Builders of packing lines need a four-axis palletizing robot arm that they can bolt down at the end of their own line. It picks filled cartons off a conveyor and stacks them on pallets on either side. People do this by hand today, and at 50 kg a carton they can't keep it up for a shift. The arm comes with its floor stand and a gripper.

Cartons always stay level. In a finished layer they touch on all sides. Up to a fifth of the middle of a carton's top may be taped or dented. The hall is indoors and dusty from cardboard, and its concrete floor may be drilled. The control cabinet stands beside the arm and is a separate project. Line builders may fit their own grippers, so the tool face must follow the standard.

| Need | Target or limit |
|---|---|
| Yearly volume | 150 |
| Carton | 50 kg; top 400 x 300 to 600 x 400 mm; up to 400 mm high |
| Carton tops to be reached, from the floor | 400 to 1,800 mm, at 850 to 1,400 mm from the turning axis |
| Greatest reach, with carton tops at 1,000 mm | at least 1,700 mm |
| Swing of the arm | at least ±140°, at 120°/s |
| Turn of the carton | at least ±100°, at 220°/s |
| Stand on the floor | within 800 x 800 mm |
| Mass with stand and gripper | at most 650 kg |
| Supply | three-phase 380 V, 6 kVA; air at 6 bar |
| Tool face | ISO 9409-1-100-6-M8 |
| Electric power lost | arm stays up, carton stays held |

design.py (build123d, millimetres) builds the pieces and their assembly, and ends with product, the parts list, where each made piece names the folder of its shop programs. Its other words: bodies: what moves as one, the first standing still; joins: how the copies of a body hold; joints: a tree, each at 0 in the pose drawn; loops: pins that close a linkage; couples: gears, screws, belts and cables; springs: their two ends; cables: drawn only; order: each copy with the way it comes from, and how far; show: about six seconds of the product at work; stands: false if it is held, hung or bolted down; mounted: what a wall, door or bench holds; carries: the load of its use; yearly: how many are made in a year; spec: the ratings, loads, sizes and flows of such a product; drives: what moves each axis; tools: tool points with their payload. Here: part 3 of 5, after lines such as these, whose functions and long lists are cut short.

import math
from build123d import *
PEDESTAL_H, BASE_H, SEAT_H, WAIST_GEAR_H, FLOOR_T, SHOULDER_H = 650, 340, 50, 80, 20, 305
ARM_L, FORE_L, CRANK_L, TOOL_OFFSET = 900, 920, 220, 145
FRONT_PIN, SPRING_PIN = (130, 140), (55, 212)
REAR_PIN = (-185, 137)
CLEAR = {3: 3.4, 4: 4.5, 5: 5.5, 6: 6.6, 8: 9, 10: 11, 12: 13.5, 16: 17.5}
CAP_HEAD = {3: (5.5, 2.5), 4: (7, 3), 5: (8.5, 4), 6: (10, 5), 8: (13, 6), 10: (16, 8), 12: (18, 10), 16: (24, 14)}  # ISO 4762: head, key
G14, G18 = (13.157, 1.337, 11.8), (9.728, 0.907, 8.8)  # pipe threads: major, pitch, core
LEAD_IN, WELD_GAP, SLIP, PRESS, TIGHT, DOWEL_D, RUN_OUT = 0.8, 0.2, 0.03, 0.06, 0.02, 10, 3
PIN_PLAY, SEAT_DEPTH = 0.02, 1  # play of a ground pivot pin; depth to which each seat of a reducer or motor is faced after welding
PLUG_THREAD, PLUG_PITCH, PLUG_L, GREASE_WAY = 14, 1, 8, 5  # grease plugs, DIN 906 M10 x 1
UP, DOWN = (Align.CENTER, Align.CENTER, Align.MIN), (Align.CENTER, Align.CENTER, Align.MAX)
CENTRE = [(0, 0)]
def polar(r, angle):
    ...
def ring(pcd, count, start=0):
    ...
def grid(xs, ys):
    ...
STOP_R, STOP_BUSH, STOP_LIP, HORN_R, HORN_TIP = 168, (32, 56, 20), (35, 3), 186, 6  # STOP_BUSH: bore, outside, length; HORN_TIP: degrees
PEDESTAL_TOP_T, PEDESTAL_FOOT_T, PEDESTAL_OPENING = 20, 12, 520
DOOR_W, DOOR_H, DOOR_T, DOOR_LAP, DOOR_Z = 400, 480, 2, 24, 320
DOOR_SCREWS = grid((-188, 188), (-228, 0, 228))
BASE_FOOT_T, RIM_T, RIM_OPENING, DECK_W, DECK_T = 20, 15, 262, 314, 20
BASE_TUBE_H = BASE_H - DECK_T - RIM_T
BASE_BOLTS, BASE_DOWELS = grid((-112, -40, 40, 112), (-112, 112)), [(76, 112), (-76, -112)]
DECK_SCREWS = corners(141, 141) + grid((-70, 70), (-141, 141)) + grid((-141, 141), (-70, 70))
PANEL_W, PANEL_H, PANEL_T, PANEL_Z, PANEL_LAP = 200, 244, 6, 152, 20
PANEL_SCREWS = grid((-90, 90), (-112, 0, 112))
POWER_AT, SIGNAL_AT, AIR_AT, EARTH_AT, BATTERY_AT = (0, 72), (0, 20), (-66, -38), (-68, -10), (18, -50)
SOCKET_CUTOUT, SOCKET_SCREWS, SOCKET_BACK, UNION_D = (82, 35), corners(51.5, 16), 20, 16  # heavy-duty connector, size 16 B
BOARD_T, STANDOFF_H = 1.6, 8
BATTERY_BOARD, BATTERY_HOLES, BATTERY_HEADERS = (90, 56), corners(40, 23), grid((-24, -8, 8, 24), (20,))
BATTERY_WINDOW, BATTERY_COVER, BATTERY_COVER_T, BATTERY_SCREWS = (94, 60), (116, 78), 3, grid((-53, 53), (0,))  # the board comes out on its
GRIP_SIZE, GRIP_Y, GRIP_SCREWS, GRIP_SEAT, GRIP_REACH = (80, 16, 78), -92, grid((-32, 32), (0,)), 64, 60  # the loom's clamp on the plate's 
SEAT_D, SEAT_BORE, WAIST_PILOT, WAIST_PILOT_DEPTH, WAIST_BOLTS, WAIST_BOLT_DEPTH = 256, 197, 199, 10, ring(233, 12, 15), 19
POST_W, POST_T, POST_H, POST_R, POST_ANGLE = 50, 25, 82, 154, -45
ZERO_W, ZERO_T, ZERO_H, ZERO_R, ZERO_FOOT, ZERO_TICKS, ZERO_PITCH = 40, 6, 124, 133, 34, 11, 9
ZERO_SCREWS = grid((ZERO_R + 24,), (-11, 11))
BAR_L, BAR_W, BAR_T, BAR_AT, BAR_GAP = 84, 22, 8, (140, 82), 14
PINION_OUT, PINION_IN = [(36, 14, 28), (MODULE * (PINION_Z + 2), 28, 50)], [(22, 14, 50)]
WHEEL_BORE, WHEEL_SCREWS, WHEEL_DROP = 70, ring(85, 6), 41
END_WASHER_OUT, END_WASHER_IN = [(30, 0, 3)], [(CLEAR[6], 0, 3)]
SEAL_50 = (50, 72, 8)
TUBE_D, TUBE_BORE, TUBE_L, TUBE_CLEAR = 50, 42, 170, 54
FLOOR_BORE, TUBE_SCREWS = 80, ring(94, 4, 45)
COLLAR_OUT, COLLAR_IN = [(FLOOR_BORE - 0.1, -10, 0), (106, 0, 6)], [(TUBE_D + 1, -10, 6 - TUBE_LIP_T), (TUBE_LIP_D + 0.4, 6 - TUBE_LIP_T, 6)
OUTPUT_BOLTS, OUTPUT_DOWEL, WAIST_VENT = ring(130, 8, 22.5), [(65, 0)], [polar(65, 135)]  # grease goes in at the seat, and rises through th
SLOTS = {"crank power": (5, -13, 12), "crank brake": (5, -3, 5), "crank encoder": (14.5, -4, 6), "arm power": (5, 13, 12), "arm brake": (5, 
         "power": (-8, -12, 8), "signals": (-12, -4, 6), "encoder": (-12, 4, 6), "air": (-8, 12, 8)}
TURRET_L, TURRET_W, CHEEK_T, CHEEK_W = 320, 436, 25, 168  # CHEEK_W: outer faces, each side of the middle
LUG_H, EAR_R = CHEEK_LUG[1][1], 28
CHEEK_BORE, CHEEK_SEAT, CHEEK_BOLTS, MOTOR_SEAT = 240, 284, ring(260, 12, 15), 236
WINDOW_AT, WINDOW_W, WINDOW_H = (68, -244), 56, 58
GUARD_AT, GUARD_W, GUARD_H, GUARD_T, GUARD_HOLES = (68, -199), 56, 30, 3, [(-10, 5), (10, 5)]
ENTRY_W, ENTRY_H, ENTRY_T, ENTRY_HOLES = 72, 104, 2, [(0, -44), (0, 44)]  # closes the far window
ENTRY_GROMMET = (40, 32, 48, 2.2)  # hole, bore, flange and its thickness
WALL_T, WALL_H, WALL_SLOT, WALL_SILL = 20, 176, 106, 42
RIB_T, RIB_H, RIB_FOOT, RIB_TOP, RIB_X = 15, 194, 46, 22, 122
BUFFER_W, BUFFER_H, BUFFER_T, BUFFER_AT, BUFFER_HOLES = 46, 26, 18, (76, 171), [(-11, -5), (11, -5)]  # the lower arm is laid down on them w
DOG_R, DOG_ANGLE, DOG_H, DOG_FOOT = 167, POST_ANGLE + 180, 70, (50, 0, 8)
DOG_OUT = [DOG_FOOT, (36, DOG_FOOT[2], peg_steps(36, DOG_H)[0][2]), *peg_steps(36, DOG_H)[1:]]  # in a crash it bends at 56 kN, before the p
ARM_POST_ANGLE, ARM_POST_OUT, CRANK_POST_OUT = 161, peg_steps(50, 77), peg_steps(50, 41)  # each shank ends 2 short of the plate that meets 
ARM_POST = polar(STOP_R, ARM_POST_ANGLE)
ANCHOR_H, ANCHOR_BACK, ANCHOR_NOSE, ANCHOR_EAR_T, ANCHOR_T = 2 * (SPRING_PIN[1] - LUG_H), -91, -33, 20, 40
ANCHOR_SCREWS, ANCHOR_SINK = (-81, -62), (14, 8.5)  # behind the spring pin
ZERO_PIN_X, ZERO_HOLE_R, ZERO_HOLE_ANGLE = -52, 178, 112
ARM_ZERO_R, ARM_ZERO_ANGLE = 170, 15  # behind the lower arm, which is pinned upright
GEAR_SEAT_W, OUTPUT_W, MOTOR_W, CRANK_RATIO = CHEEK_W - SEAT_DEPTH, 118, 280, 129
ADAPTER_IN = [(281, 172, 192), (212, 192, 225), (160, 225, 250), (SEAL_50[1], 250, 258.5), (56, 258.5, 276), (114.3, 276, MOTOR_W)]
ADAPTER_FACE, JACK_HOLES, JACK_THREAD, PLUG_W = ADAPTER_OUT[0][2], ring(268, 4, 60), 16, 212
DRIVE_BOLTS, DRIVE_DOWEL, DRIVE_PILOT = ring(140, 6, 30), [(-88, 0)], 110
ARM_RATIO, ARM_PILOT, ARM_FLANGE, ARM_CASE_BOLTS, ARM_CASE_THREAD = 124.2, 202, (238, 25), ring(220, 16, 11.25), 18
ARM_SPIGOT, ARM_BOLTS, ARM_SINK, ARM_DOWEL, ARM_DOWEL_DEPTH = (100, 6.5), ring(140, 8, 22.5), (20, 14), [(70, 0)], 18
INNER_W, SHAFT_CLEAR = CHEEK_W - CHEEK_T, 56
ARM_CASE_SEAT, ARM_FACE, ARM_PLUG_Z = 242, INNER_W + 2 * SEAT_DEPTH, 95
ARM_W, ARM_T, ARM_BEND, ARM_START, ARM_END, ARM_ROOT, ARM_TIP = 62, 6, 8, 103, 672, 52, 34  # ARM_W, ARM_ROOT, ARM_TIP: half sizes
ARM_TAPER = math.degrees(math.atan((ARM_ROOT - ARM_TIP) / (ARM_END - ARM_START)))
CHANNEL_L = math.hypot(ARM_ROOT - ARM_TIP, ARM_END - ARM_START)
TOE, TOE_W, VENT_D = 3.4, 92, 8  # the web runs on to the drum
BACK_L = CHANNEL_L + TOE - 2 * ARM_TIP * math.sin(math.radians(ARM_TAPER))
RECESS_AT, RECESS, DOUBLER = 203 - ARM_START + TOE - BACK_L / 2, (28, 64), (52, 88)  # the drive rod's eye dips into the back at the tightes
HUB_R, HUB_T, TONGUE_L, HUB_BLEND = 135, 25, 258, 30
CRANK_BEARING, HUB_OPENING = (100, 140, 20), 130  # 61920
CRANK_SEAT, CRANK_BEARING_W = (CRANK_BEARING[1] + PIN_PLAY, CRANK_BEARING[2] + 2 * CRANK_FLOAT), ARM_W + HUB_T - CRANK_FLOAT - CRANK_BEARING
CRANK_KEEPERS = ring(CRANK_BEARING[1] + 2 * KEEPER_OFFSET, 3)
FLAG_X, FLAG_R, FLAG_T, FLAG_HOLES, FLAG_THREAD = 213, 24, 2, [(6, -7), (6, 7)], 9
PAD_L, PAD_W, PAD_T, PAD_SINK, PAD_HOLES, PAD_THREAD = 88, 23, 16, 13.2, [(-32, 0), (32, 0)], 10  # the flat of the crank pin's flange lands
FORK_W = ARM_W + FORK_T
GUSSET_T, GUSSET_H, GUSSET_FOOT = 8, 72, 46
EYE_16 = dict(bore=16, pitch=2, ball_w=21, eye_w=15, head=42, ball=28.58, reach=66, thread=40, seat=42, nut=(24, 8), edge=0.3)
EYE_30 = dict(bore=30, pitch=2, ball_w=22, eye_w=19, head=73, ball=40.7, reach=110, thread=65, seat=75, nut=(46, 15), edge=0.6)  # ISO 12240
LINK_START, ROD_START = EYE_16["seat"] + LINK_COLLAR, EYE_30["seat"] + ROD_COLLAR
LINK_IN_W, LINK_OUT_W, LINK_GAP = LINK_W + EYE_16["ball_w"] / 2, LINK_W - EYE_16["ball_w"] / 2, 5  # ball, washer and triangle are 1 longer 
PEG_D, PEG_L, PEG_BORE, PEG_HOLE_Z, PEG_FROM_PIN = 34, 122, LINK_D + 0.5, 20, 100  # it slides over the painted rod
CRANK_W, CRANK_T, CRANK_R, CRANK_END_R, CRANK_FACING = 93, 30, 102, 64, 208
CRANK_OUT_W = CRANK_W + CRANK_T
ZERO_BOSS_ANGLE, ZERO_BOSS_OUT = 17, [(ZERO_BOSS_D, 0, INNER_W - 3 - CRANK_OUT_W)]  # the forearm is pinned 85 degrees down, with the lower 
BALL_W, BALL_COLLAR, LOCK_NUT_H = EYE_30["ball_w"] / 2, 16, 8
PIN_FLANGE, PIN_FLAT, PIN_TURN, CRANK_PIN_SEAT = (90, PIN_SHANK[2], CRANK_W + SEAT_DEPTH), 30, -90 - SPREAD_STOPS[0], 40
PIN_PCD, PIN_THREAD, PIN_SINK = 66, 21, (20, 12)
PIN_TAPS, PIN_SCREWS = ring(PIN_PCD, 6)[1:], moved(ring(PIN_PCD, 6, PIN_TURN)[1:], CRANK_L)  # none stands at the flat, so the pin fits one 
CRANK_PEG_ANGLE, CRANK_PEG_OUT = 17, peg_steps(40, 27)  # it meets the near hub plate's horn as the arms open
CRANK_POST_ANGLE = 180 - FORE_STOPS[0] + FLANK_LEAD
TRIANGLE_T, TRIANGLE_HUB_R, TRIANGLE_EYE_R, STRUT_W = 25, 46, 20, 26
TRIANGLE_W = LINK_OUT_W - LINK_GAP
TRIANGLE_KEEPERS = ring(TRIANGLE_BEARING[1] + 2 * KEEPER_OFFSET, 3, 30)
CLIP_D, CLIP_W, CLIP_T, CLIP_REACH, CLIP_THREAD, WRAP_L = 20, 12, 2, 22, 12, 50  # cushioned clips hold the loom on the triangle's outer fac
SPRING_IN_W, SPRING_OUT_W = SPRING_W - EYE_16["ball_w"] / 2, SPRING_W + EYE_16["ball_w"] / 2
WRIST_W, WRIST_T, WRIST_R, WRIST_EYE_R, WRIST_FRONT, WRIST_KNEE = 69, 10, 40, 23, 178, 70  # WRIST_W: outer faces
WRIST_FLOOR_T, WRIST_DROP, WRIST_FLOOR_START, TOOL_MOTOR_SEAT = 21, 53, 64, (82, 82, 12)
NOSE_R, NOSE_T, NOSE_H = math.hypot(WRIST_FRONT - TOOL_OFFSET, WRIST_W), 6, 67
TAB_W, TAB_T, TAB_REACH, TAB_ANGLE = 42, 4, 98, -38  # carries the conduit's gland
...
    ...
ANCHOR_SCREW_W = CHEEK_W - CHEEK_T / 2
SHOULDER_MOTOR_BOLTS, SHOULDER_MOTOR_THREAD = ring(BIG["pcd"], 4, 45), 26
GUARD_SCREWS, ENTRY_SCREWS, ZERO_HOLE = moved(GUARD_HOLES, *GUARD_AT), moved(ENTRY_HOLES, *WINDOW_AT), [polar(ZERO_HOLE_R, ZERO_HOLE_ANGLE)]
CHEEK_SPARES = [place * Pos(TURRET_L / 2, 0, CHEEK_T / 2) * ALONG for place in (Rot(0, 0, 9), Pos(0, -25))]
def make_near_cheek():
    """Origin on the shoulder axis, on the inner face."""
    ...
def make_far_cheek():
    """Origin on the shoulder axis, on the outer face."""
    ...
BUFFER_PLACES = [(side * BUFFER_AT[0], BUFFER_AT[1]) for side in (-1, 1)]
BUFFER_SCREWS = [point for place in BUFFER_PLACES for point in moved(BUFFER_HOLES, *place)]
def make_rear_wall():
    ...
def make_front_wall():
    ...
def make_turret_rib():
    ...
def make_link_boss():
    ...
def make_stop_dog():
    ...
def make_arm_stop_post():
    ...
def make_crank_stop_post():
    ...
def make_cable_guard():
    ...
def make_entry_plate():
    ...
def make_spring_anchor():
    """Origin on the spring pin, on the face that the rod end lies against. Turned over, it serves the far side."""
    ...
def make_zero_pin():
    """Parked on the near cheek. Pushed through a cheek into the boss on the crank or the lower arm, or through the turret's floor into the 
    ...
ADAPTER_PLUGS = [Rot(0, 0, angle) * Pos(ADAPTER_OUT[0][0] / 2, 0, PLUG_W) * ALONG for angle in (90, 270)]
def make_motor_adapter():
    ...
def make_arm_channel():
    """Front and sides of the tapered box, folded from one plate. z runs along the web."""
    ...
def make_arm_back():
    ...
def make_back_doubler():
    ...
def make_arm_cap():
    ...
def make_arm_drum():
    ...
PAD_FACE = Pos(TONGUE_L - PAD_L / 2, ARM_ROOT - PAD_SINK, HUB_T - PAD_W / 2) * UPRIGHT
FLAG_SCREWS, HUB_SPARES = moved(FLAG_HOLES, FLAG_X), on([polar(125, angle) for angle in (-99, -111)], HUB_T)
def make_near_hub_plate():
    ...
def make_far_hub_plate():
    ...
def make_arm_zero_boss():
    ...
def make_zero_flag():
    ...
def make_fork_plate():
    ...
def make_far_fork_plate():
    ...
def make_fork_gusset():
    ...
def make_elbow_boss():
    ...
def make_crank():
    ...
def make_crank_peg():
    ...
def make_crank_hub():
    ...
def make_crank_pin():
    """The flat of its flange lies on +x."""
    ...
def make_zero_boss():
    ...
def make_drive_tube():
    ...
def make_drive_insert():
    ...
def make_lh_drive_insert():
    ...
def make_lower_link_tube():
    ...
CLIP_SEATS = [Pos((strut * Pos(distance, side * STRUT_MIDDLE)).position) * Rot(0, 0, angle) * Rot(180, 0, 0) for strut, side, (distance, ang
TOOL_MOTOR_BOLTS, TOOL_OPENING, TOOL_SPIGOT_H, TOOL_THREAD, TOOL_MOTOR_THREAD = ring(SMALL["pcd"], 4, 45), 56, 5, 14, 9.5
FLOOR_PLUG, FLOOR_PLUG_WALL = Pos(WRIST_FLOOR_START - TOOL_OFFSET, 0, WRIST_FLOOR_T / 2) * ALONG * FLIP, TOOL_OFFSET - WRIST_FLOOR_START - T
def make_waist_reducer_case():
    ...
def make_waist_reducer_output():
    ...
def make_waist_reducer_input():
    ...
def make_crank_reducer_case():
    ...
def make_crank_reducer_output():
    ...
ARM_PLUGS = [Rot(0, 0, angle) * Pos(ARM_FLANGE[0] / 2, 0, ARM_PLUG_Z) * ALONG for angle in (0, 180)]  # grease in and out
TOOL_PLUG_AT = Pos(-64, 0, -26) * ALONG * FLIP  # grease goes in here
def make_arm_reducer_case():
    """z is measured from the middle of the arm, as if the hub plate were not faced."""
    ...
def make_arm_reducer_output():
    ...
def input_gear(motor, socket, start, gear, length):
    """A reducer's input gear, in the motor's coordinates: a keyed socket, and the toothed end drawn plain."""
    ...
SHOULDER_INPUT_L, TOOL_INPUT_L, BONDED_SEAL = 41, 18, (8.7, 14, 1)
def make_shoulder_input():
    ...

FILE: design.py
def make_tool_reducer_case():
    with BuildPart() as case:
        revolve(half_section([(118, -52, -46), (128, -46, -10), (133, -10, 0), (TOOL_PILOT - SLIP, 0, TOOL_SPIGOT_H)], [(100, -52, -34), (92, -34, -18), (100, -18, -3), (80, -3, TOOL_SPIGOT_H)], 0.4), Axis.Z)
        drilled(on(TOOL_BOLTS), CLEAR[5], 10)
        drilled(on(TOOL_BOLTS, -10), 12, 42)
        grease_port([TOOL_PLUG_AT], GREASE_WAY, 19)
    return case.part


def make_tool_reducer_output():
    face = -TOOL_GEAR_H
    outer = [(40 - SLIP, face - 4, face), (98, face, -46.1), (75.9, -46.1, -33), (90, -33, -19), (75.9, -19, -4)]
    with BuildPart() as output:
        revolve(half_section(outer, [(0, face - 4, -42), (14.1, -42, -20.1), (32, -20.1, -4)], 0.4), Axis.Z)
        drilled(under(FLANGE_BOLTS, face), 8, 14.5)
    return output.part


def make_tool_reducer_input():
    return input_gear(SMALL, 30, 6, 14, TOOL_INPUT_L)


# ================================================================ bought: servos
def servo_sizes(m):
    """Wall at each end of the stator, stator and rotor diameters, bearing outside diameter, encoder shaft."""
    f = m["frame"]
    return round(0.12 * f), round(0.84 * f), round(0.5 * f), round(0.46 * f), round(0.1 * f)


def servo_sockets(m):
    """Power, encoder and brake sockets, each at its mouth. The small motor's stand beside its encoder, and its brake is fed through the power socket."""
    if m is SMALL:
        return [Pos(14, y, -m["bell"][1] - SOCKET_L) * Rot(180, 0, 0) for y in (28, -28)]
    down = lambda r, z: Pos(0, -r - SOCKET_L, z) * ACROSS
    return [down(m["bell"][0] / 2 + 4, -m["body"] - 22), down(m["cap"][0] / 2 + 8, -m["bell"][1] - 13), down(m["frame"] / 2, -110)]


def socket_threads(m):
    return [SIGNAL_THREAD] * 2 if m is SMALL else [POWER_THREAD, SIGNAL_THREAD, SIGNAL_THREAD]


def make_servo_case(m):
    f, body, (bell, bell_end), (cap, cap_end) = m["frame"], m["body"], m["bell"], m["cap"]
    wall, stator, _, bearing, tail = servo_sizes(m)
    bolts, relief = ring(m["pcd"], 4, 45), CAP_HEAD[m["bolt"]][0] / 2 + 0.02 * f
    with BuildPart() as case:
        with BuildSketch() as section:
            Rectangle(f, f)
            Circle(0.645 * f, mode=Mode.INTERSECT)
        extrude(amount=-body)
        with BuildSketch(Plane.XY.offset(-m["flange"])):  # channels for the flange screws, and grooves along each side
            with PolarLocations(m["pcd"] / 2 + f / 2, 4, 45):
                SlotCenterToCenter(f, 2 * relief)
            with PolarLocations(f / 2, 4):
                with Locations((0, -0.22 * f), (0, 0.22 * f)):
                    Rectangle(0.03 * f, 0.02 * f)
        extrude(amount=-body, mode=Mode.SUBTRACT)
        drilled(on(bolts), CLEAR[m["bolt"]], m["flange"])
        Cylinder((m["pilot"] - SLIP) / 2, PILOT_H, align=UP)
        add(turned([(cap, -cap_end, -bell_end), (bell + 0.01, -bell_end, -body + 5)], edge=0.025 * f))
        if m is not SMALL:
            with Locations((0, 0, -body - 22)):  # terminal boss, the encoder's nose and the brake housing's ribs
                Box(40, bell / 2 + 4, 40, align=(Align.CENTER, Align.MAX, Align.CENTER))
            with Locations((0, 0, -bell_end)):
                Box(26, cap / 2 + 8, cap_end - bell_end - 2, align=(Align.CENTER, Align.MAX, Align.MAX))
            with Locations(*[Rot(0, 0, a + k) * Pos(bell / 2, 0, -body - 14) for a in (0, 180) for k in range(0, 50, 10)]):
                Box(4, 4, 28)
            for pcd, z, d in ((bell - 22, -bell_end, 5), (cap - 16, -cap_end, 3)):  # the screw heads of the brake's and the encoder's covers
                with Locations(*under(ring(pcd, 4, 45), z)):
                    Cylinder(CAP_HEAD[d][0] / 2, d / 2, align=UP)
        for place, d in zip(servo_sockets(m), socket_threads(m)):
            with Locations(place):
                Cylinder(d / 2, SOCKET_L + 3, align=DOWN)
        drilled(on(CENTRE, PILOT_H), m["journal"] + 1, body + PILOT_H)
        drilled(on(CENTRE, -6), bearing, body - 9)
        drilled(on(CENTRE, -wall), stator, body - 2 * wall)
        drilled(on(CENTRE, -body), bell - 14, bell_end - body - 6)
        drilled(on(CENTRE, -body), tail + 2, bell_end - body)
        drilled(on(CENTRE, -bell_end), cap - 10, cap_end - bell_end - 5)
    return case.part


def make_servo_stator(m):
    wall, stator, rotor, _, _ = servo_sizes(m)
    z0, z1, turns = -m["body"] + wall + 2, -wall - 2, wall
    return turned([(stator - 12, z0, z0 + turns), (stator, z0 + turns, z1 - turns), (stator - 12, z1 - turns, z1)], [(rotor + 1.2, z0, z1)], 0.5)


def make_servo_rotor(m):
    wall, _, rotor, _, tail = servo_sizes(m)
    (d, seat, end), (width, _, length, sunk), body, journal = m["shaft"], m["key"], m["body"], m["journal"] - 0.02
    steps = [(tail, -m["cap"][1] + 10, -body + 3), (journal, -body + 3, -body + wall), (journal + 6, -body + wall, -body + 2 * wall + 2), (rotor, -body + 2 * wall + 2, -2 * wall - 2),
             (journal + 6, -2 * wall - 2, -wall), (journal, -wall, seat), (d, seat, end)]
    with BuildPart() as shaft:
        revolve(half_section(steps, edge=0.4), Axis.Z)
        with BuildSketch(Plane(key_place(m))):
            SlotOverall(length, width)
        extrude(amount=2 * sunk, mode=Mode.SUBTRACT)
        drilled(on(CENTRE, end), m["end"], 2.8 * m["end"])
    return shaft.part


def key_place(m):
    d, seat, end = m["shaft"]
    return Pos(d / 2 - m["key"][3], 0, (seat + end) / 2 + 1) * ALONG


def make_key(m):
    width, height, length, _ = m["key"]
    with BuildPart() as key:
        with BuildSketch():
            SlotOverall(length, width)
        extrude(amount=height)
    return key.part


def make_servo_bearing(m):
    wall, _, _, bearing, _ = servo_sizes(m)
    return turned([(bearing, 0, wall - 6.1)], [(m["journal"], 0, wall - 6.1)], 0.3)


def servo_bearing_places(m):
    wall = servo_sizes(m)[0]
    return [Pos(0, 0, 0.1 - wall), Pos(0, 0, 5.9 - m["body"])]


def make_servo_brake(m):
    z0, z1 = 6 - m["bell"][1], -m["body"] - 2
    return turned([(m["bell"][0] - 26, z0, z1 - 14), (m["bell"][0] - 44, z1 - 14, z1 - 7), (m["bell"][0] - 26, z1 - 7, z1)], [(servo_sizes(m)[4] + 0.4, z0, z1)], 0.5)


def make_servo_encoder(m):
    z1 = -m["bell"][1]
    return turned([(m["cap"][0] - (12 if m is SMALL else 20), z1 - 16, z1)], [(servo_sizes(m)[4] + 0.4, z1 - 16, z1)], 0.5)


POWER_PLUG, TOOL_PLUG, SIGNAL_PLUG_END = dict(thread=POWER_THREAD, d=32, height=66, reach=42), dict(thread=SIGNAL_THREAD, d=17, height=14, reach=24), 28
WAIST_PLUG = {**POWER_PLUG, "height": 30}


def make_angled_plug(p):
    """z = 0 on the socket's mouth, and the cable leaves along +y."""
    d, height = p["d"], p["height"]
    top = height + 0.56 * d
    with BuildPart() as plug:
        revolve(half_section([(1.25 * d, -9, 0.2 * height), (d, 0.2 * height, top - 1.1 * d + 1), (1.12 * d, top - 1.1 * d + 1, top)], [(p["thread"], -9, 0), (0, 0, top)], 0.08 * d), Axis.Z)
        with Locations(Pos(0, 0, height) * UPRIGHT):
            Cylinder(0.4 * d, p["reach"], align=UP)
    return plug.part


def make_signal_plug():
    return turned([(21, -9, 6), (17, 6, 20), (12, 20, SIGNAL_PLUG_END)], [(SIGNAL_THREAD, -9, 0), (0, 0, SIGNAL_PLUG_END)], 0.6)


# ================================================================ bought: bearings, seals, rod ends
def make_cup(b):
    slope = math.tan(math.radians(b["angle"]))
    with BuildPart() as cup:
        Cylinder(b["od"] / 2, b["cup"], align=UP)
        fillet(cup.edges().filter_by(GeomType.CIRCLE).sort_by(Axis.Z)[0], 1)
        Cone(0.04 - b["apex"] * slope, 0.04 + (b["cup"] - b["apex"]) * slope, b["cup"], align=UP, mode=Mode.SUBTRACT)
    return cup.part


def make_cone(b):
    """Inner ring with its rollers."""
    half = math.radians(b["angle"] - b["lean"])
    slope, length, width = math.tan(math.radians(b["lean"]) - half), 0.68 * b["width"], b["width"]
    low, high = 0.13 * width, 0.81 * width
    r_low, r_high = (low - b["apex"]) * slope + 0.05, (high - b["apex"]) * slope + 0.05
    with BuildPart() as cone:
        with BuildSketch(Plane.XZ):
            Polygon((b["bore"] / 2, 0), (r_low + 0.12 * b["roller"], 0), (r_low + 0.12 * b["roller"], low), (r_low, low), (r_high, high), (r_high + 0.35 * b["roller"], high),
                    (r_high + 0.35 * b["roller"], width), (b["bore"] / 2, width), align=None)
        revolve(axis=Axis.Z)
        with Locations(*[Rot(0, 0, 360 * k / b["rollers"]) * Pos(0, 0, b["apex"]) * Rot(0, b["lean"], 0) * Pos(0, 0, b["slant"]) for k in range(b["rollers"])]):
            Cone((b["slant"] - length / 2) * math.tan(half), (b["slant"] + length / 2) * math.tan(half), length)
    return cone.part


def bearing_ring(size, outer):
    """One ring of a ball bearing; the outer one includes the balls and shields."""
    bore, od, width = size
    split = bore + 0.35 * (od - bore)
    return turned([(od if outer else split, 0, width)], [(split + 0.06 if outer else bore, 0, width)], 0.3)


def make_shaft_seal(size):
    """The air side lies on z = 0."""
    d, od, w = size
    r, h = d / 2, (od - d) / 2
    shell = [(0.93, 0), (1, 0.1), (1, 0.9), (0.93, 1), (0.76, 1), (0.72, 0.95), (0.72, 0.28)]
    lip = [(0.3, 0.28), (0.25, 0.42), (0.3, 0.56), (0.36, 0.8), (0.3, 0.95), (0.23, 0.95), (0, 0.72), (0.205, 0.28), (0.22, 0)]
    with BuildPart() as seal:
        with BuildSketch(Plane.XZ):
            Polygon(*[(r + a * h, b * w) for a, b in shell], *[(r + a * w, b * w) for a, b in lip], align=None)
        revolve(axis=Axis.Z)
    return seal.part


def make_o_ring(bore, cord):
    with BuildPart() as o_ring:
        Torus((bore + cord) / 2, cord / 2)
    return o_ring.part


def make_rod_end(e):
    """The ball's bore runs along y and the stud points down."""
    d, neck = e["bore"], -(e["ball"] + e["head"]) / 4
    with BuildPart() as eye:
        Cylinder(e["head"] / 2, e["eye_w"], rotation=(90, 0, 0))
        fillet(eye.edges().filter_by(GeomType.CIRCLE), 0.15 * e["eye_w"])
        with BuildSketch(Plane.XZ):
            Polygon((0, -e["reach"]), (d / 2 - 1, -e["reach"]), (d / 2, 1 - e["reach"]), (d / 2, e["thread"] - e["reach"]), (0.56 * d, -e["head"] / 2 - 2), (0.58 * d, neck), (0, neck), align=None)
        revolve(axis=Axis.Z)
        Sphere(e["ball"] / 2 + 0.03, mode=Mode.SUBTRACT)
    return eye.part


def make_rod_end_ball(e):
    with BuildPart() as ball:
        Sphere(e["ball"] / 2)
        Box(e["ball"], e["ball_w"], e["ball"], mode=Mode.INTERSECT)
        Cylinder(e["bore"] / 2, e["ball_w"], rotation=(90, 0, 0), mode=Mode.SUBTRACT)
        countersunk([side * Pos(0, 0, e["ball_w"] / 2) for side in (ACROSS, UPRIGHT)], e["bore"] + 2 * e["edge"])
    return ball.part


# ================================================================ bought: fasteners
def hexagon(flats, height, z=0, mode=Mode.ADD):
    with BuildSketch(Plane.XY.offset(z)) as section:
        RegularPolygon(flats / 2, 6, major_radius=False)
    extrude(section.sketch, amount=height, mode=mode)


def cap_screw(d, length):
    head, key = CAP_HEAD[d]
    with BuildPart() as screw:
        revolve(half_section([(d, -length, 0), (head, 0, d)], edge=0.08 * d), Axis.Z)
        hexagon(key, 0.55 * d, 0.45 * d, Mode.SUBTRACT)
    return screw.part


def button_screw(d, length):
    r, h = {4: (3.8, 2.2), 5: (4.75, 2.75), 6: (5.25, 3.3), 10: (8.75, 5.5)}[d]
    with BuildPart() as screw:
        with BuildSketch(Plane.XZ):
            with BuildLine():
                Polyline((0.4 * r, h), (0, h), (0, -length), (d / 2 - 0.5, -length), (d / 2, 0.5 - length), (d / 2, 0), (r, 0), (r, 0.15 * h))
                RadiusArc((r, 0.15 * h), (0.4 * r, h), -1.3 * r)
            make_face()
        revolve(axis=Axis.Z)
        hexagon(0.6 * d, 0.6 * h, 0.4 * h, Mode.SUBTRACT)
    return screw.part


def countersunk_screw(d, length):
    with BuildPart() as screw:
        Cylinder(d / 2, length, align=DOWN)
        Cone(d / 2, 1.12 * d, 0.62 * d, align=DOWN)
        hexagon(0.6 * d, -0.45 * d, 0, Mode.SUBTRACT)
    return screw.part


def set_screw(d, length):
    with BuildPart() as screw:
        revolve(half_section([(d, -length, 0)], edge=0.6), Axis.Z)
        hexagon(d / 2, -d / 2, 0, Mode.SUBTRACT)
    return screw.part


def shoulder_screw(length, thread=18):
    """ISO 7379, 16 shoulder and M12; z = 0 under the head."""
    with BuildPart() as screw:
        revolve(half_section([(12, -length - thread, -length - 4), (9.6, -length - 4, -length), (16 - 0.02, -length, 0), (24, 0, 10)], edge=0.5), Axis.Z)
        hexagon(8, 5.5, 4.5, Mode.SUBTRACT)
    return screw.part


def nut(d, flats, height, crown=0, dome=False):
    with BuildPart() as body:
        hexagon(flats, height)
        revolve(half_section([(flats * 1.155, 0, height)], edge=0.077 * flats), Axis.Z, mode=Mode.INTERSECT)
        if crown:
            with Locations((0, 0, height)):
                Cylinder(0.47 * flats, crown, align=UP)
        if dome:
            with Locations((0, 0, height + crown)):
                Sphere(0.47 * flats, arc_size1=0, align=UP)
        drilled(under(CENTRE), d, 1.2 * d if dome else height + crown)
    return body.part


def make_lock_nut(d, across):
    with BuildPart() as body:
        revolve(half_section([(across, 0, LOCK_NUT_H)], [(d, 0, LOCK_NUT_H)], 0.6), Axis.Z)
        with PolarLocations(across / 2, 4):
            Box(4, 5, 2 * LOCK_NUT_H, mode=Mode.SUBTRACT)
    return body.part


def dowel(d, length):
    return turned([(d, 0, length)])


def make_standoff():
    with BuildPart() as post:
        hexagon(5.5, STANDOFF_H)
        Cylinder(1.5, 3, align=DOWN)
        drilled(on(CENTRE, STANDOFF_H), 3, 6)
    return post.part


def buffer_block(width, height, t, holes, d, seat):
    with BuildPart() as block:
        add(flat_plate(width, height, t, 4, holes, CLEAR[d]))
        drilled(on(holes, t), CAP_HEAD[d][0] + 1, t - seat)
    return block.part


# ================================================================ bought: electrics and air
def make_panel_socket():
    with BuildPart() as socket:
        add(flat_plate(113, 43, 4, 5, SOCKET_SCREWS, CLEAR[4]))
        add(flat_plate(93, 43, 29, 5))
        with Locations((0, 0, 29)):
            Box(84, 34, 14, align=DOWN, mode=Mode.SUBTRACT)
        with Locations((0, 0, 25)):
            Box(76, 28, 25 + SOCKET_BACK, align=DOWN)
        drilled(on(grid(range(-28, 29, 8), (-7, 7)), 25), 3, 8)
    return socket.part


EARTH_PALM, EARTH_BARREL, LOCK_WASHER = 1.7, (5.5, 18), (6.1, 11.8, 1.6)


def make_earth_lug():
    d, end = EARTH_BARREL
    with BuildPart() as lug:
        with BuildSketch():
            with Locations((2, 0)):
                SlotOverall(14, 10)
            Circle(3.2, mode=Mode.SUBTRACT)
        extrude(amount=EARTH_PALM)
        with Locations(Pos(end, 0, d / 2) * ALONG):
            Cylinder(d / 2, 11, align=DOWN)
            Cylinder(2, 8, align=DOWN, mode=Mode.SUBTRACT)
    return lug.part


LOOM_CLAMP_T, LOOM_CLAMP_H = 5, 18


def make_loom_clamp():
    """Its insert has a hole for each line, and grips them where they leave the tube."""
    with BuildPart() as clamp:
        revolve(half_section([(COLLAR_OUT[1][0], 0, LOOM_CLAMP_T), (58, LOOM_CLAMP_T, LOOM_CLAMP_H)], edge=1.5), Axis.Z)
        drilled(on(TUBE_SCREWS, LOOM_CLAMP_T), CLEAR[5], LOOM_CLAMP_T)
        for x, y, d in SLOTS.values():
            drilled(on([(x, y)], LOOM_CLAMP_H), d, LOOM_CLAMP_H)
    return clamp.part


def make_loom_grip():
    """A split block that its two screws draw shut on the lines. z = 0 on the connector plate, and the loom runs along y."""
    width, height, depth = GRIP_SIZE
    with BuildPart() as grip:
        add(flat_plate(width, height, depth, 3, GRIP_SCREWS, CLEAR[5]))
        drilled(on(GRIP_SCREWS, depth), 10, depth - GRIP_SEAT)
        for x, y, d in SLOTS.values():
            drilled([Pos(y, height / 2, GRIP_REACH - x) * UPRIGHT], d, height)
    return grip.part


def make_gland(g, holes):
    """z = 0 on the panel, and what it grips leaves along +z. holes: place and diameter."""
    flats, height = g["flats"], g["height"]
    with BuildPart() as gland:
        revolve(half_section([(g["thread"], -g["length"], 0), (flats - 2, 0, height)], edge=2), Axis.Z)
        hexagon(flats, 6)
        hexagon(flats, 10, 11)
        for point, d in holes:
            drilled(on([point], height), d, height + g["length"])
    return gland.part


def make_loom_gland():
    return make_gland(LOOM_GLAND, [(point, SLOTS[name][2]) for name, point in ENTRY_LANES.items()])


def make_loom_clip():
    """z = 0 under its screw; the loom runs along x."""
    r = CLIP_D / 2 + CLIP_T
    with BuildPart() as clip:
        with BuildSketch(Plane.YZ):
            with Locations((CLIP_REACH, r)):
                Circle(r)
                Circle(CLIP_D / 2, mode=Mode.SUBTRACT)
            with Locations((-CLIP_W / 2, 0)):
                Rectangle(CLIP_REACH + CLIP_W / 2 - 1, CLIP_T, align=(Align.MIN, Align.MIN))
        extrude(amount=CLIP_W / 2, both=True)
        drilled(on(CENTRE, CLIP_T), CLEAR[5], CLIP_T)
    return clip.part


def make_hose_coupler():
    return turned([(14, -19, -14), (11, -14, -12), (14, -12, 12), (11, 12, 14), (14, 14, 19)], [(8, -19, 19)], 0.6)


def make_air_union():
    with BuildPart() as union:
        revolve(half_section([(UNION_D, -26, 0), (15, 0, 14)], [(8.2, -26, 14)], 0.5), Axis.Z)
        with BuildSketch():
            RegularPolygon(10, 6, major_radius=False)
            Circle(7, mode=Mode.SUBTRACT)
        extrude(amount=5)
    return union.part


FITTING_H = 22


def make_air_fitting():
    with BuildPart() as fitting:
        hexagon(17, 5.5)
        revolve(half_section([(G14[0], -7, 0), (14.5, 0, FITTING_H)], edge=0.6), Axis.Z)
        drilled(on(CENTRE, FITTING_H), 6, FITTING_H + 7)
        drilled(on(CENTRE, FITTING_H), 8.2, 18)
    return fitting.part


VALVE_PORTS = [Pos(-9.75, -17.5, 11) * ACROSS, Pos(0, 17.5, 11) * UPRIGHT]  # supply, outlet
VALVE_LEAD, VALVE_SEATS, VALVE_WASHER = (78, 31.5, 11), on([(x, -y) for x, y in VALVE_HOLES], 22), (4.3, 9, 0.8)


def make_valve():
    with BuildPart() as valve:
        with Locations((4.5, 0)):
            Box(73.5, 35, 22, align=UP)
        with Locations((56, 2), (56, 29)):
            Box(29.5, 28, 21, align=UP)
        with Locations(Pos(*VALVE_LEAD) * ALONG):
            Cylinder(8, 12, align=DOWN)
        drilled(VALVE_SEATS, 4.3, 22)
        drilled(VALVE_PORTS, G14[0], 10)
        drilled([Pos(9.75, -17.5, 11) * ACROSS], G18[0], 10)
    return valve.part


SWITCH_H = 44


def make_vacuum_switch():
    with BuildPart() as switch:
        hexagon(14, 8)
        Cylinder(G18[0] / 2, 7, align=DOWN)
        with Locations((0, 0, 8)):
            Box(30, 30, SWITCH_H - 8, align=UP)
        drilled(under(CENTRE, -7), 4, 12)
    return switch.part


def make_cartridge():
    """z = 0 at the exhaust end. The O-rings on its two lands are not drawn"""
    land = CARTRIDGE_D - 0.08
    with BuildPart() as cartridge:
        revolve(half_section([(land, 0, 70), (16, 70, CARTRIDGE_L - 14), (land, CARTRIDGE_L - 14, CARTRIDGE_L)], [(14, 0, 70), (8, 70, CARTRIDGE_L - 20), (1.6, CARTRIDGE_L - 20, CARTRIDGE_L)], 0.4), Axis.Z)
        drilled([Pos(10, 0, BLOCK_L / 2 + y) * ALONG for _, y in SUCTION_PORTS], 6, 20)
    return cartridge.part


def make_grommet(size, panel):
    hole, bore, flange, t = size
    return turned([(flange, -panel - t, -panel), (hole, -panel, 0), (flange, 0, t)], [(bore, -panel - t, t)], 0.6)


def make_port_plug():
    return turned([(PORT_D, -HOUSING_T - 2, 0), (30, 0, 1.8)], [(PORT_D - 4, -HOUSING_T - 2, 0), (0, 0, 1.8)], 0.5)


def fabric_tube(sections):
    """sections: the place of each ellipse, and its two half axes."""
    def skin(inset):
        faces = []
        for place, a, b in sections:
            with BuildSketch(Plane(place)) as section:
                Ellipse(b - inset, a - inset, rotation=90)
            faces.append(section.sketch.face())
        return faces
    with BuildPart() as wrap:
        loft(skin(0), ruled=True)
        loft(skin(SLEEVE_T), ruled=True, mode=Mode.SUBTRACT)
    return wrap.part


def loom_sleeve(ties, swells, bunch=(), skirt=()):
    """A wrap round a rod and the cables that lie on it."""
    sections = [(Pos(0, rise, x + dx), TIE_R, TIE_R) for x, rise in ties for dx in (-7, 7)] + [(Pos(out, up, x), a, b) for x, out, up, a, b in bunch]
    sections += [(Rot(0, 0, lean) * Pos(0, (low + high) / 2, x), half, (high - low) / 2) for x, low, high, half, lean in [*[(*swell, 0) for swell in swells], *skirt]]
    return fabric_tube(sorted(sections, key=lambda section: section[0].position.Z))


def make_upper_sleeve():
    with BuildPart() as wrap:
        add(loom_sleeve(UPPER_TIES, UPPER_SWELLS, UPPER_BUNCH, UPPER_SKIRT))
        with Locations(BUNCH_SEAM[0]):
            Box(*BUNCH_SEAM[1], mode=Mode.SUBTRACT)
    return wrap.part


def make_loop_wrap():
    """It covers the loom's loop, from the front clip up to the front pin. z runs through the clip."""
    points, sections = [Vector(x, y, z) for x, y, z, _ in LOOP_WRAP], [(Pos(0, 0, z), CLIP_D / 2, CLIP_D / 2) for z in (-WRAP_L / 2, WRAP_L / 2)]
    for before, point, after, (*_, r) in zip([Vector()] + points, points, points[1:] + points[-1:], LOOP_WRAP):
        heading = after - before
        sections.append((Location(point, (-heading.Y, heading.X, 0), heading.get_angle(Vector(0, 0, 1))), r, r))
    return fabric_tube(sections)

def make_motor_sleeve():
    with BuildPart() as wrap:
        add(fabric_tube([(Pos(x, y, w), r, r) for w, x, y, r in MOTOR_SLEEVE]))
        with Locations(MOTOR_SLEEVE_SEAM[0]):
            Box(*MOTOR_SLEEVE_SEAM[1], mode=Mode.SUBTRACT)
        with BuildSketch(Plane.XY.offset(CHEEK_W)):  # the tongue that the cable guard clamps
            with Locations((GUARD_AT[0], GUARD_AT[1] + GUARD_H / 2)):
                Rectangle(36, 48, align=(Align.CENTER, Align.MAX))
            with Locations(WINDOW_AT):
                Circle(MOTOR_SLEEVE[0][3] - SLEEVE_T / 2, mode=Mode.SUBTRACT)
        extrude(amount=SLEEVE_T)
        drilled(on(GUARD_SCREWS, CHEEK_W + SLEEVE_T), CLEAR[6], SLEEVE_T)
    return wrap.part


# ================================================================ places
def both_ends(frame, length):
    return [frame, frame * Pos(length, 0) * Rot(0, 0, 180)]


def both_sides(frame, w):
    """Places at w on the near side and on the far side, z outward."""
    return [frame * Pos(0, 0, w), frame * FLIP * Pos(0, 0, w)]


EYE = Plane((0, 0, 0), (0, -1, 0), (-1, 0, 0)).location  # stud along +x, bore along z
DRIVE_ENDS = both_ends(DRIVE_ROD, ARM_L)
LINK_ENDS = both_ends(LOWER_LINK, ARM_L) + both_ends(UPPER_LINK, FORE_L)
RH_ENDS, LH_ENDS = LINK_ENDS[::2], LINK_ENDS[1::2]
SMALL_ENDS = RH_ENDS + SPRING_FEET + SPRING_HEADS
CRANK_GEAR = SHOULDER * Pos(0, 0, GEAR_SEAT_W)
ARM_GEAR, ARM_OUTPUT = [frame * Pos(0, 0, SEAT_DEPTH) * Rot(180, 0, 0) for frame in (ARM, SHOULDER)]
SHOULDER_MOTORS = [SHOULDER * Pos(0, 0, MOTOR_W) * FLIP, SHOULDER * Pos(0, 0, SEAT_DEPTH - CHEEK_W) * Rot(0, 0, -90)]  # near drives the crank, far the lower arm
GEAR_ENDS = [motor * Pos(0, 0, BIG["shaft"][2] + SHOULDER_INPUT_L) for motor in SHOULDER_MOTORS]
WHEEL = WAIST_GEAR * Pos(0, 0, -WHEEL_DROP)
CHEEKS = [SHOULDER * Pos(0, 0, CHEEK_W - CHEEK_T), SHOULDER * Pos(0, 0, -CHEEK_W)]
FRONT_WALL = TURRET * Plane((TURRET_L / 2 - WALL_T, 0, FLOOR_T), (0, 1, 0), (1, 0, 0)).location
ANCHORS_AT = [SHOULDER * Pos(*SPRING_PIN, SPRING_IN_W), SHOULDER * Pos(*SPRING_PIN, -SPRING_IN_W) * Rot(180, 0, 0)]
GUARD, ENTRY = SHOULDER * Pos(*GUARD_AT, CHEEK_W + SLEEVE_T), SHOULDER * Pos(*WINDOW_AT, -CHEEK_W) * FLIP
NEAR_HUB, FAR_HUB = ARM * Pos(0, 0, ARM_W), ARM * Pos(0, 0, -FORK_W)
BACK_PLATE = ARM * Pos(ARM_START, ARM_ROOT) * Rot(0, 0, -ARM_TAPER) * Plane((BACK_L / 2 - TOE, 0, 0), (0, 0, -1), (0, -1, 0)).location
ARM_TOP = CHANNEL * Pos(0, ARM_TIP, CHANNEL_L)
TRIANGLE = ELBOW * Pos(0, 0, TRIANGLE_W - TRIANGLE_T)
KEEPERS = within(TRIANGLE, on(TRIANGLE_KEEPERS, TRIANGLE_T)) + within(NEAR_HUB, on(CRANK_KEEPERS, HUB_T))
TAIL = FORE * Pos(-CRANK_L, 0)
TOP_PIN = WRIST * Pos(*FRONT_PIN)
PEG = UPPER_LINK * Pos(FORE_L - PEG_FROM_PIN, 0, -PEG_HOLE_Z)
BATTERY_LID, EARTH, LOOM_GRIP = PANEL * Pos(*BATTERY_AT, PANEL_T), PANEL * Pos(*EARTH_AT) * FLIP * Rot(0, 0, 90), PANEL * Pos(0, GRIP_Y) * FLIP
BATTERY = BATTERY_LID * Rot(180, 0, 0)
DOG = TURRET * Pos(*polar(DOG_R, DOG_ANGLE)) * FLIP
ARM_STOP, CRANK_STOP = SHOULDER * Pos(*ARM_POST, -INNER_W), SHOULDER * Pos(*polar(STOP_R, CRANK_POST_ANGLE), INNER_W) * FLIP
CRANK_PEG = CRANK * Pos(*polar(STOP_R, CRANK_PEG_ANGLE), CRANK_W) * FLIP
STOP_SEATS = [peg * Pos(0, 0, steps[-2][1]) for peg, steps in ((DOG, DOG_OUT), (ARM_STOP, ARM_POST_OUT), (CRANK_STOP, CRANK_POST_OUT), (CRANK_PEG, CRANK_PEG_OUT))]
GREASE_PLUGS = (within(DECK, SEAT_PLUGS) + within(SHOULDER, ADAPTER_PLUGS) + within(TURRET, on(WAIST_VENT, FLOOR_T)) + within(ARM_GEAR, ARM_PLUGS)
                + within(TOOL_GEAR, [TOOL_PLUG_AT, FLOOR_PLUG]))
CLIPS = within(TRIANGLE, CLIP_SEATS)
CLIP_Z = CLIP_D / 2 + CLIP_T
TAB = TOOL_GEAR * Pos(0, 0, WRIST_FLOOR_T + NOSE_H) * Rot(0, 0, TAB_ANGLE)
GLANDS = [TAB * Pos(TAB_REACH, 0) * Rot(180, 0, 0), GRIPPER * Pos(COVER_X, 0, HOSE_Z) * ALONG]
WRIST_ENTRY = WRIST * Pos(*LOOM_ENTRY, -WRIST_W) * FLIP
HOSE_Y, SIGNALS_Y, SIGNALS_W, COUPLER_X = 106, 84, 46, 163  # the hose passes over the tool motor, and the signal cable beside it
COLLAR_TOP = TURRET * Pos(0, 0, FLOOR_T + COLLAR_OUT[1][2])
JUNCTION = BACK_WALL * Pos(*JUNCTION_AT) * FLIP
VALVE = BACK_WALL * Pos(*VALVE_AT) * Rot(180, 0, 0)
BLOCK = GRIPPER * Pos(0, 0, BLOCK_Z)
FEED = BLOCK * Pos(*FEED_AT, BLOCK_H)
SIDE_FRAMES = [GRIPPER * Plane((0, 0, 0), (0, way, 0), (way, 0, 0)).location for way in (-1, 1)]  # near, far
BIG_SOCKETS = [within(motor, servo_sockets(BIG)) for motor in SHOULDER_MOTORS]
MID_SOCKETS, TOOL_SOCKETS = within(WAIST_MOTOR, servo_sockets(MID)), [TOOL_MOTOR * socket * Rot(0, 0, 90) for socket in servo_sockets(SMALL)]
POWER_SOCKETS, WAIST_SOCKET = [BIG_SOCKETS[0][0], BIG_SOCKETS[1][0]], MID_SOCKETS[0] * Rot(0, 0, 90)
SIGNAL_SOCKETS = MID_SOCKETS[1:] + BIG_SOCKETS[0][1:] + BIG_SOCKETS[1][1:]


def copies(places, piece):
    return [place * piece for place in places]


if __name__ == "__main__":
    m4x6, m6x12, m12_nut, m12_washer = button_screw(4, 6), cap_screw(6, 12), nut(12, 18, 10.8, 3.6), sleeve(13, 24, 2.5)
    assembly = Compound(children=[
        PEDESTAL * make_pedestal_front(),  # Pedestal front-1
        PEDESTAL * Rot(0, 0, 180) * make_pedestal_rear(),  # Pedestal rear-1
        PEDESTAL * Pos(0, 0, PEDESTAL_H - PEDESTAL_TOP_T) * make_pedestal_top(),  # Pedestal top-1
        PEDESTAL * make_pedestal_foot(),  # Pedestal foot-1
        DOOR * make_door(),  # Door-1
        *copies(within(DOOR, on(DOOR_SCREWS, DOOR_T)), m4x6),  # Door screw
        BASE * make_base_tube(),  # Base tube-1
        BASE * make_base_foot(),  # Base foot-1
        BASE * Pos(0, 0, BASE_TUBE_H) * make_base_rim(),  # Base rim-1
        *copies(within(BASE, on(BASE_DOWELS, -16)), dowel(DOWEL_D, 30)),  # Base dowel
        *copies(within(BASE, under(BASE_BOLTS, -PEDESTAL_TOP_T)), cap_screw(16, 40)),  # Base bolt
        DECK * Pos(0, 0, -DECK_T) * make_deck(),  # Deck-1
        DECK * make_reducer_seat(),  # Reducer seat-1
        DECK * Rot(0, 0, POST_ANGLE) * Pos(POST_R, 0) * make_stop_post(),  # Stop post-1
        *copies(within(BASE, on(DECK_SCREWS, BASE_H)), cap_screw(10, 30)),  # Deck screw
        DECK * Pos(ZERO_R, 0) * ACROSS * make_zero_post(),  # Zero post-1
        *copies(within(DECK, on(ZERO_SCREWS, ZERO_T)), cap_screw(5, 12)),  # Zero post screw
        DECK * Pos(*BAR_AT, BAR_GAP) * make_clamp_bar(),  # Clamp bar-1
        *copies(within(DECK, on(BAR_SCREWS)), sleeve(6.4, 12, BAR_GAP)),  # Bar spacer
        *copies(within(DECK, on(BAR_SCREWS, BAR_GAP + BAR_T)), button_screw(6, 30)),  # Bar screw
        PANEL * make_connector_plate(),  # Connector plate-1
        *copies(within(PANEL, on(PANEL_SCREWS, PANEL_T)), cap_screw(6, 16)),  # Plate screw
        PANEL * Pos(*POWER_AT, PANEL_T) * make_panel_socket(),  # Power connector-1
        PANEL * Pos(*SIGNAL_AT, PANEL_T) * make_panel_socket(),  # Signal connector-1
        *copies(within(PANEL, on(SOCKET_TAPS, PANEL_T + 4)), cap_screw(4, 10)),  # Connector screw
        PANEL * Pos(*AIR_AT, PANEL_T) * make_air_union(),  # Air union-1
        PANEL * Pos(*AIR_AT) * FLIP * nut(UNION_D, 20, 5),  # Union nut-1
        EARTH * make_earth_lug(),  # Earth lug-1
        EARTH * Pos(0, 0, EARTH_PALM) * sleeve(*LOCK_WASHER),  # Earth lock washer-1
        EARTH * Pos(0, 0, EARTH_PALM + LOCK_WASHER[2]) * cap_screw(6, 10),  # Earth screw-1
        LOOM_GRIP * make_loom_grip(),  # Loom grip-1
        *copies(within(LOOM_GRIP, on(GRIP_SCREWS, GRIP_SEAT)), cap_screw(5, 70)),  # Grip screw
        BATTERY_LID * make_battery_cover(),  # Battery cover-1
        *copies(within(BATTERY_LID, on(BATTERY_SCREWS, BATTERY_COVER_T)), button_screw(4, 8)),  # Battery cover screw
        BATTERY * Pos(0, 0, STANDOFF_H) * make_battery_board(),  # Battery board-1
        *copies(within(BATTERY, on(BATTERY_HOLES)) + within(JUNCTION, on(JUNCTION_HOLES)), make_standoff()),  # Standoff
        *copies(within(BATTERY, on(BATTERY_HOLES, STANDOFF_H + BOARD_T)) + within(JUNCTION, on(JUNCTION_HOLES, STANDOFF_H + BOARD_T)), cap_screw(3, 6)),  # Board screw
        *copies([DECK * Pos(0, 0, -SEAL_DEPTH), SHOULDER * Pos(0, 0, ADAPTER_IN[3][2]) * FLIP, ARM_OUTPUT * Pos(0, 0, ARM_FACE + ARM_SPIGOT[1] + SEAL_DEPTH) * FLIP], make_shaft_seal(SEAL_50)),  # Drive seal
        *copies(GREASE_PLUGS, set_screw(10, PLUG_L)),  # Grease plug
        WAIST_GEAR * make_waist_reducer_case(),  # Waist reducer case-1
        WAIST_OUTPUT * make_waist_reducer_output(),  # Waist reducer output-1
        WAIST_GEAR * make_waist_reducer_input(),  # Waist reducer input-1
        *copies([WAIST_GEAR * Pos(0, 0, z) for z in (-4, 42)], sleeve(150, 186, 18)),  # Waist main bearing
        WAIST_GEAR * Pos(0, 0, -4.3) * make_o_ring(195, 2.5),  # Waist O-ring-1
        *copies(within(WAIST_GEAR, on(WAIST_BOLTS, 64)), cap_screw(10, 80)),  # Waist case bolt
        WHEEL * make_waist_wheel(),  # Waist wheel-1
        *copies(within(WHEEL, under(WHEEL_SCREWS)), cap_screw(6, 30)),  # Wheel screw
        WAIST_MOTOR * make_servo_case(MID),  # Waist servo case-1
        WAIST_MOTOR * make_servo_stator(MID),  # Waist servo stator-1
        WAIST_MOTOR * make_servo_rotor(MID),  # Waist servo rotor-1
        *copies(within(WAIST_MOTOR, servo_bearing_places(MID)), make_servo_bearing(MID)),  # Waist servo bearing
        WAIST_MOTOR * make_servo_brake(MID),  # Waist servo brake-1
        WAIST_MOTOR * make_servo_encoder(MID),  # Waist servo encoder-1
        *copies(within(WAIST_MOTOR, under(ring(MID["pcd"], 4, 45), -MID["flange"])), cap_screw(8, 20)),  # Waist motor screw
        WAIST_MOTOR * Pos(0, 0, PILOT_H + RING_GAP / 2) * make_o_ring(106, CORD),  # Waist motor O-ring-1
        WAIST_MOTOR * key_place(MID) * make_key(MID),  # Waist key-1
        WAIST_MOTOR * make_pinion(),  # Pinion-1
        WAIST_MOTOR * Pos(0, 0, PINION_OUT[1][2]) * make_end_washer(),  # End washer-1
        WAIST_MOTOR * Pos(0, 0, PINION_OUT[1][2] + END_WASHER_OUT[0][2]) * cap_screw(6, 16),  # Pinion screw-1
        *copies(POWER_SOCKETS, make_angled_plug(POWER_PLUG)),  # Power plug
        WAIST_SOCKET * make_angled_plug(WAIST_PLUG),  # Waist plug-1
        *copies(TOOL_SOCKETS, make_angled_plug(TOOL_PLUG)),  # Tool plug
        *copies(SIGNAL_SOCKETS, make_signal_plug()),  # Signal plug
        TURRET * make_turret_floor(),  # Turret floor-1
        CHEEKS[0] * make_near_cheek(),  # Near cheek-1
        CHEEKS[1] * make_far_cheek(),  # Far cheek-1
        FRONT_WALL * make_front_wall(),  # Front wall-1
        Rot(0, 0, 180) * FRONT_WALL * make_rear_wall(),  # Rear wall-1
        *copies([TURRET * Plane((x - way * RIB_T / 2, way * CHEEK_W, FLOOR_T), (0, way, 0), (way, 0, 0)).location for way in (-1, 1) for x in (-RIB_X, RIB_X)], make_turret_rib()),  # Turret rib
        SHOULDER * Pos(*REAR_PIN, CHEEK_T - CHEEK_W) * make_link_boss(),  # Link boss-1
        ARM_STOP * make_arm_stop_post(),  # Arm stop post-1
        CRANK_STOP * make_crank_stop_post(),  # Crank stop post-1
        *copies(STOP_SEATS, sleeve(*STOP_BUSH)),  # Stop bush
        TURRET * Pos(*OUTPUT_DOWEL[0], SEAT_DEPTH - 15) * dowel(DOWEL_D, 30),  # Turret dowel-1
        *copies(within(TURRET, on(OUTPUT_BOLTS, FLOOR_T)), cap_screw(12, 40)),  # Turret bolt
        COLLAR_TOP * Pos(0, 0, -TUBE_L) * make_cable_tube(),  # Cable tube-1
        TURRET * Pos(0, 0, FLOOR_T) * make_tube_collar(),  # Tube collar-1
        TURRET * Pos(0, 0, 8) * make_o_ring(TUBE_D, 5),  # Tube O-ring-1
        COLLAR_TOP * make_loom_clamp(),  # Cable clamp-1
        *copies(within(COLLAR_TOP, on(TUBE_SCREWS, LOOM_CLAMP_T)), cap_screw(5, 20)),  # Collar screw
        DOG * make_stop_dog(),  # Stop dog-1
        *copies(within(FRONT_WALL, on(BUFFER_PLACES, WALL_T)), buffer_block(BUFFER_W, BUFFER_H, BUFFER_T, BUFFER_HOLES, 6, 10)),  # Arm buffer
        *copies(within(FRONT_WALL, on(BUFFER_SCREWS, WALL_T + 10)), cap_screw(6, 25)),  # Buffer screw
        GUARD * make_cable_guard(),  # Cable guard-1
        *copies(within(GUARD, on(GUARD_HOLES, GUARD_T)), m6x12),  # Guard screw
        ENTRY * make_entry_plate(),  # Entry plate-1
        ENTRY * Pos(0, 0, ENTRY_T) * make_grommet(ENTRY_GROMMET, ENTRY_T),  # Entry grommet-1
        *copies(within(ENTRY, on(ENTRY_HOLES, ENTRY_T)), cap_screw(6, 10)),  # Entry screw
        *copies(ANCHORS_AT, make_spring_anchor()),  # Spring anchor
        *copies([SHOULDER * Pos(SPRING_PIN[0] + x, LUG_H + ANCHOR_H - ANCHOR_SINK[1], w) * UPRIGHT for w in (ANCHOR_SCREW_W, -ANCHOR_SCREW_W) for x in ANCHOR_SCREWS], cap_screw(8, 45)),  # Anchor screw
        *copies([anchor * Pos(0, 0, EYE_16["ball_w"]) for anchor in ANCHORS_AT] + [SHOULDER * Pos(*REAR_PIN, LINK_IN_W)], shoulder_screw(25)),  # Anchor stud
        SHOULDER * Pos(ZERO_PIN_X, LUG_H, ANCHOR_SCREW_W) * UPRIGHT * make_zero_pin(),  # Zero pin-1
        CRANK_GEAR * make_crank_reducer_case(),  # Crank reducer case-1
        CRANK * Pos(0, 0, GEAR_SEAT_W) * make_crank_reducer_output(),  # Crank reducer output-1
        SHOULDER_MOTORS[0] * make_shoulder_input(),  # Crank reducer input-1
        *copies([CRANK_GEAR * Pos(0, 0, z) for z in (-33, 14)], sleeve(164, 198, 18)),  # Crank main bearing
        CRANK_GEAR * Pos(0, 0, 31) * make_o_ring(207.2, 3),  # Crank O-ring-1
        *copies(within(CRANK, on(DRIVE_BOLTS, GEAR_SEAT_W + 38)), cap_screw(16, 110)),  # Crank bolt
        SHOULDER * make_motor_adapter(),  # Motor adapter-1
        *copies(within(SHOULDER, on(CHEEK_BOLTS, ADAPTER_FACE)), cap_screw(12, 85)),  # Adapter bolt
        ARM_GEAR * make_arm_reducer_case(),  # Arm reducer case-1
        ARM_OUTPUT * make_arm_reducer_output(),  # Arm reducer output-1
        SHOULDER_MOTORS[1] * make_shoulder_input(),  # Arm reducer input-1
        *copies([ARM_GEAR * Pos(0, 0, z) for z in (56, 98)], sleeve(146, 182, 16)),  # Arm main bearing
        ARM_OUTPUT * Pos(0, 0, ARM_FACE + 2.9) * make_o_ring(96, 2.5),  # Arm O-ring-1
        *copies(within(ARM_GEAR, on(ARM_CASE_BOLTS, FORK_W + ARM_FLANGE[1])), cap_screw(10, 40)),  # Arm case bolt
        *copies(within(ARM_OUTPUT, on(ARM_BOLTS, CHEEK_W + SEAT_DEPTH - ARM_SINK[1])), cap_screw(12, 35)),  # Arm bolt
        CHEEKS[1] * Pos(*ARM_DOWEL[0], CHEEK_T - SEAT_DEPTH - ARM_DOWEL_DEPTH) * dowel(DOWEL_D, 30),  # Arm dowel-1
        *copies(SHOULDER_MOTORS, make_servo_case(BIG)),  # Shoulder servo case
        *copies(SHOULDER_MOTORS, make_servo_stator(BIG)),  # Shoulder servo stator
        *copies(SHOULDER_MOTORS, make_servo_rotor(BIG)),  # Shoulder servo rotor
        *copies([motor * place for motor in SHOULDER_MOTORS for place in servo_bearing_places(BIG)], make_servo_bearing(BIG)),  # Shoulder servo bearing
        *copies(SHOULDER_MOTORS, make_servo_brake(BIG)),  # Shoulder servo brake
        *copies(SHOULDER_MOTORS, make_servo_encoder(BIG)),  # Shoulder servo encoder
        *copies([motor * key_place(BIG) for motor in SHOULDER_MOTORS], make_key(BIG)),  # Shoulder key
        *copies(GEAR_ENDS, sleeve(*BONDED_SEAL)),  # Gear screw seal
        *copies([end * Pos(0, 0, BONDED_SEAL[2]) for end in GEAR_ENDS], cap_screw(8, 55)),  # Shoulder gear screw
        *copies([motor * place for motor in SHOULDER_MOTORS for place in under(SHOULDER_MOTOR_BOLTS, -BIG["flange"])], cap_screw(12, 40)),  # Shoulder motor screw
        CHANNEL * make_arm_channel(),  # Arm channel-1
        BACK_PLATE * make_arm_back(),  # Arm back-1
        BACK_PLATE * Pos(0, RECESS_AT, ARM_T) * make_back_doubler(),  # Back doubler-1
        ARM_TOP * make_arm_cap(),  # Arm cap-1
        ARM * make_arm_drum(),  # Arm drum-1
        NEAR_HUB * make_near_hub_plate(),  # Near hub plate-1
        FAR_HUB * make_far_hub_plate(),  # Far hub plate-1
        *copies(within(CHEEKS[0], CHEEK_SPARES) + within(FAR_HUB, HUB_SPARES), button_screw(5, 8)),  # Blanking screw
        ARM * Rot(0, 0, ARM_ZERO_ANGLE) * Pos(ARM_ZERO_R, 0, -FORK_W) * Rot(180, 0, 0) * make_arm_zero_boss(),  # Arm zero boss-1
        ARM * Pos(ARM_L, 0, ARM_W) * make_fork_plate(),  # Fork plate-1
        ARM * Pos(ARM_L, 0, -FORK_W) * make_far_fork_plate(),  # Far fork plate-1
        *copies([ARM_TOP * Plane((way * ARM_W, -way * GUSSET_T / 2, ARM_T), (-way, 0, 0), (0, way, 0)).location for way in (-1, 1)], make_fork_gusset()),  # Fork gusset

        ELBOW * Pos(0, 0, FORK_W) * make_elbow_boss(),  # Elbow boss-1
        NEAR_HUB * Pos(FLAG_X, 0, HUB_T) * make_zero_flag(),  # Zero flag-1
        *copies(within(NEAR_HUB, on(FLAG_SCREWS, HUB_T + FLAG_T)), button_screw(4, 8)),  # Flag screw
        NEAR_HUB * PAD_FACE * buffer_block(PAD_L, PAD_W, PAD_T, PAD_HOLES, 4, 4),  # Crank buffer-1
        *copies(within(NEAR_HUB * PAD_FACE, on(PAD_HOLES, 4)), cap_screw(4, 12)),  # Crank buffer screw
        ARM * Pos(0, 0, CRANK_BEARING_W) * bearing_ring(CRANK_BEARING, True),  # Crank bearing outer ring-1
        ARM * Pos(0, 0, CRANK_BEARING_W) * bearing_ring(CRANK_BEARING, False),  # Crank bearing inner ring-1
        CRANK * Pos(0, 0, CRANK_W) * make_crank(),  # Crank-1
        CRANK * make_crank_hub(),  # Crank hub-1
        CRANK * Pos(CRANK_L, 0) * Rot(0, 0, PIN_TURN) * make_crank_pin(),  # Crank pin-1
        *copies(within(CRANK, on(PIN_SCREWS, CRANK_OUT_W - PIN_SINK[1])), cap_screw(12, 35)),  # Crank pin screw
        CRANK_PEG * make_crank_peg(),  # Crank peg-1
        CRANK * Rot(0, 0, ZERO_BOSS_ANGLE) * Pos(ZERO_HOLE_R, 0, CRANK_OUT_W) * make_zero_boss(),  # Zero boss-1
        CRANK * Pos(*DRIVE_DOWEL[0], OUTPUT_W - 20) * dowel(DOWEL_D, 30),  # Crank dowel-1
        CRANK * Pos(CRANK_L, 0, -BALL_W) * FLIP * make_lock_nut(EYE_30["bore"], 45),  # Crank nut-1
        DRIVE_ROD * Pos(ROD_START, 0) * ALONG * make_drive_tube(),  # Drive tube-1
        DRIVE_ENDS[0] * Pos(EYE_30["seat"], 0) * ALONG * make_drive_insert(),  # Drive insert-1
        DRIVE_ENDS[0] * EYE * make_rod_end(EYE_30),  # Large rod end-1
        DRIVE_ENDS[0] * EYE * make_rod_end_ball(EYE_30),  # Large rod end ball-1
        DRIVE_ENDS[0] * Pos(EYE_30["seat"] + TIGHT, 0) * ALONG * FLIP * nut(EYE_30["bore"], *EYE_30["nut"]),  # Large jam nut-1
        DRIVE_ENDS[1] * Pos(EYE_30["seat"], 0) * ALONG * make_lh_drive_insert(),  # LH drive insert-1
        DRIVE_ENDS[1] * EYE * make_rod_end(EYE_30),  # Large LH rod end-1
        DRIVE_ENDS[1] * EYE * make_rod_end_ball(EYE_30),  # Large LH rod end ball-1
        DRIVE_ENDS[1] * Pos(EYE_30["seat"] + TIGHT, 0) * ALONG * FLIP * nut(EYE_30["bore"], *EYE_30["nut"]),  # Large LH jam nut-1
        LOWER_LINK * Pos(LINK_START, 0) * ALONG * make_lower_link_tube(),  # Lower link tube-1
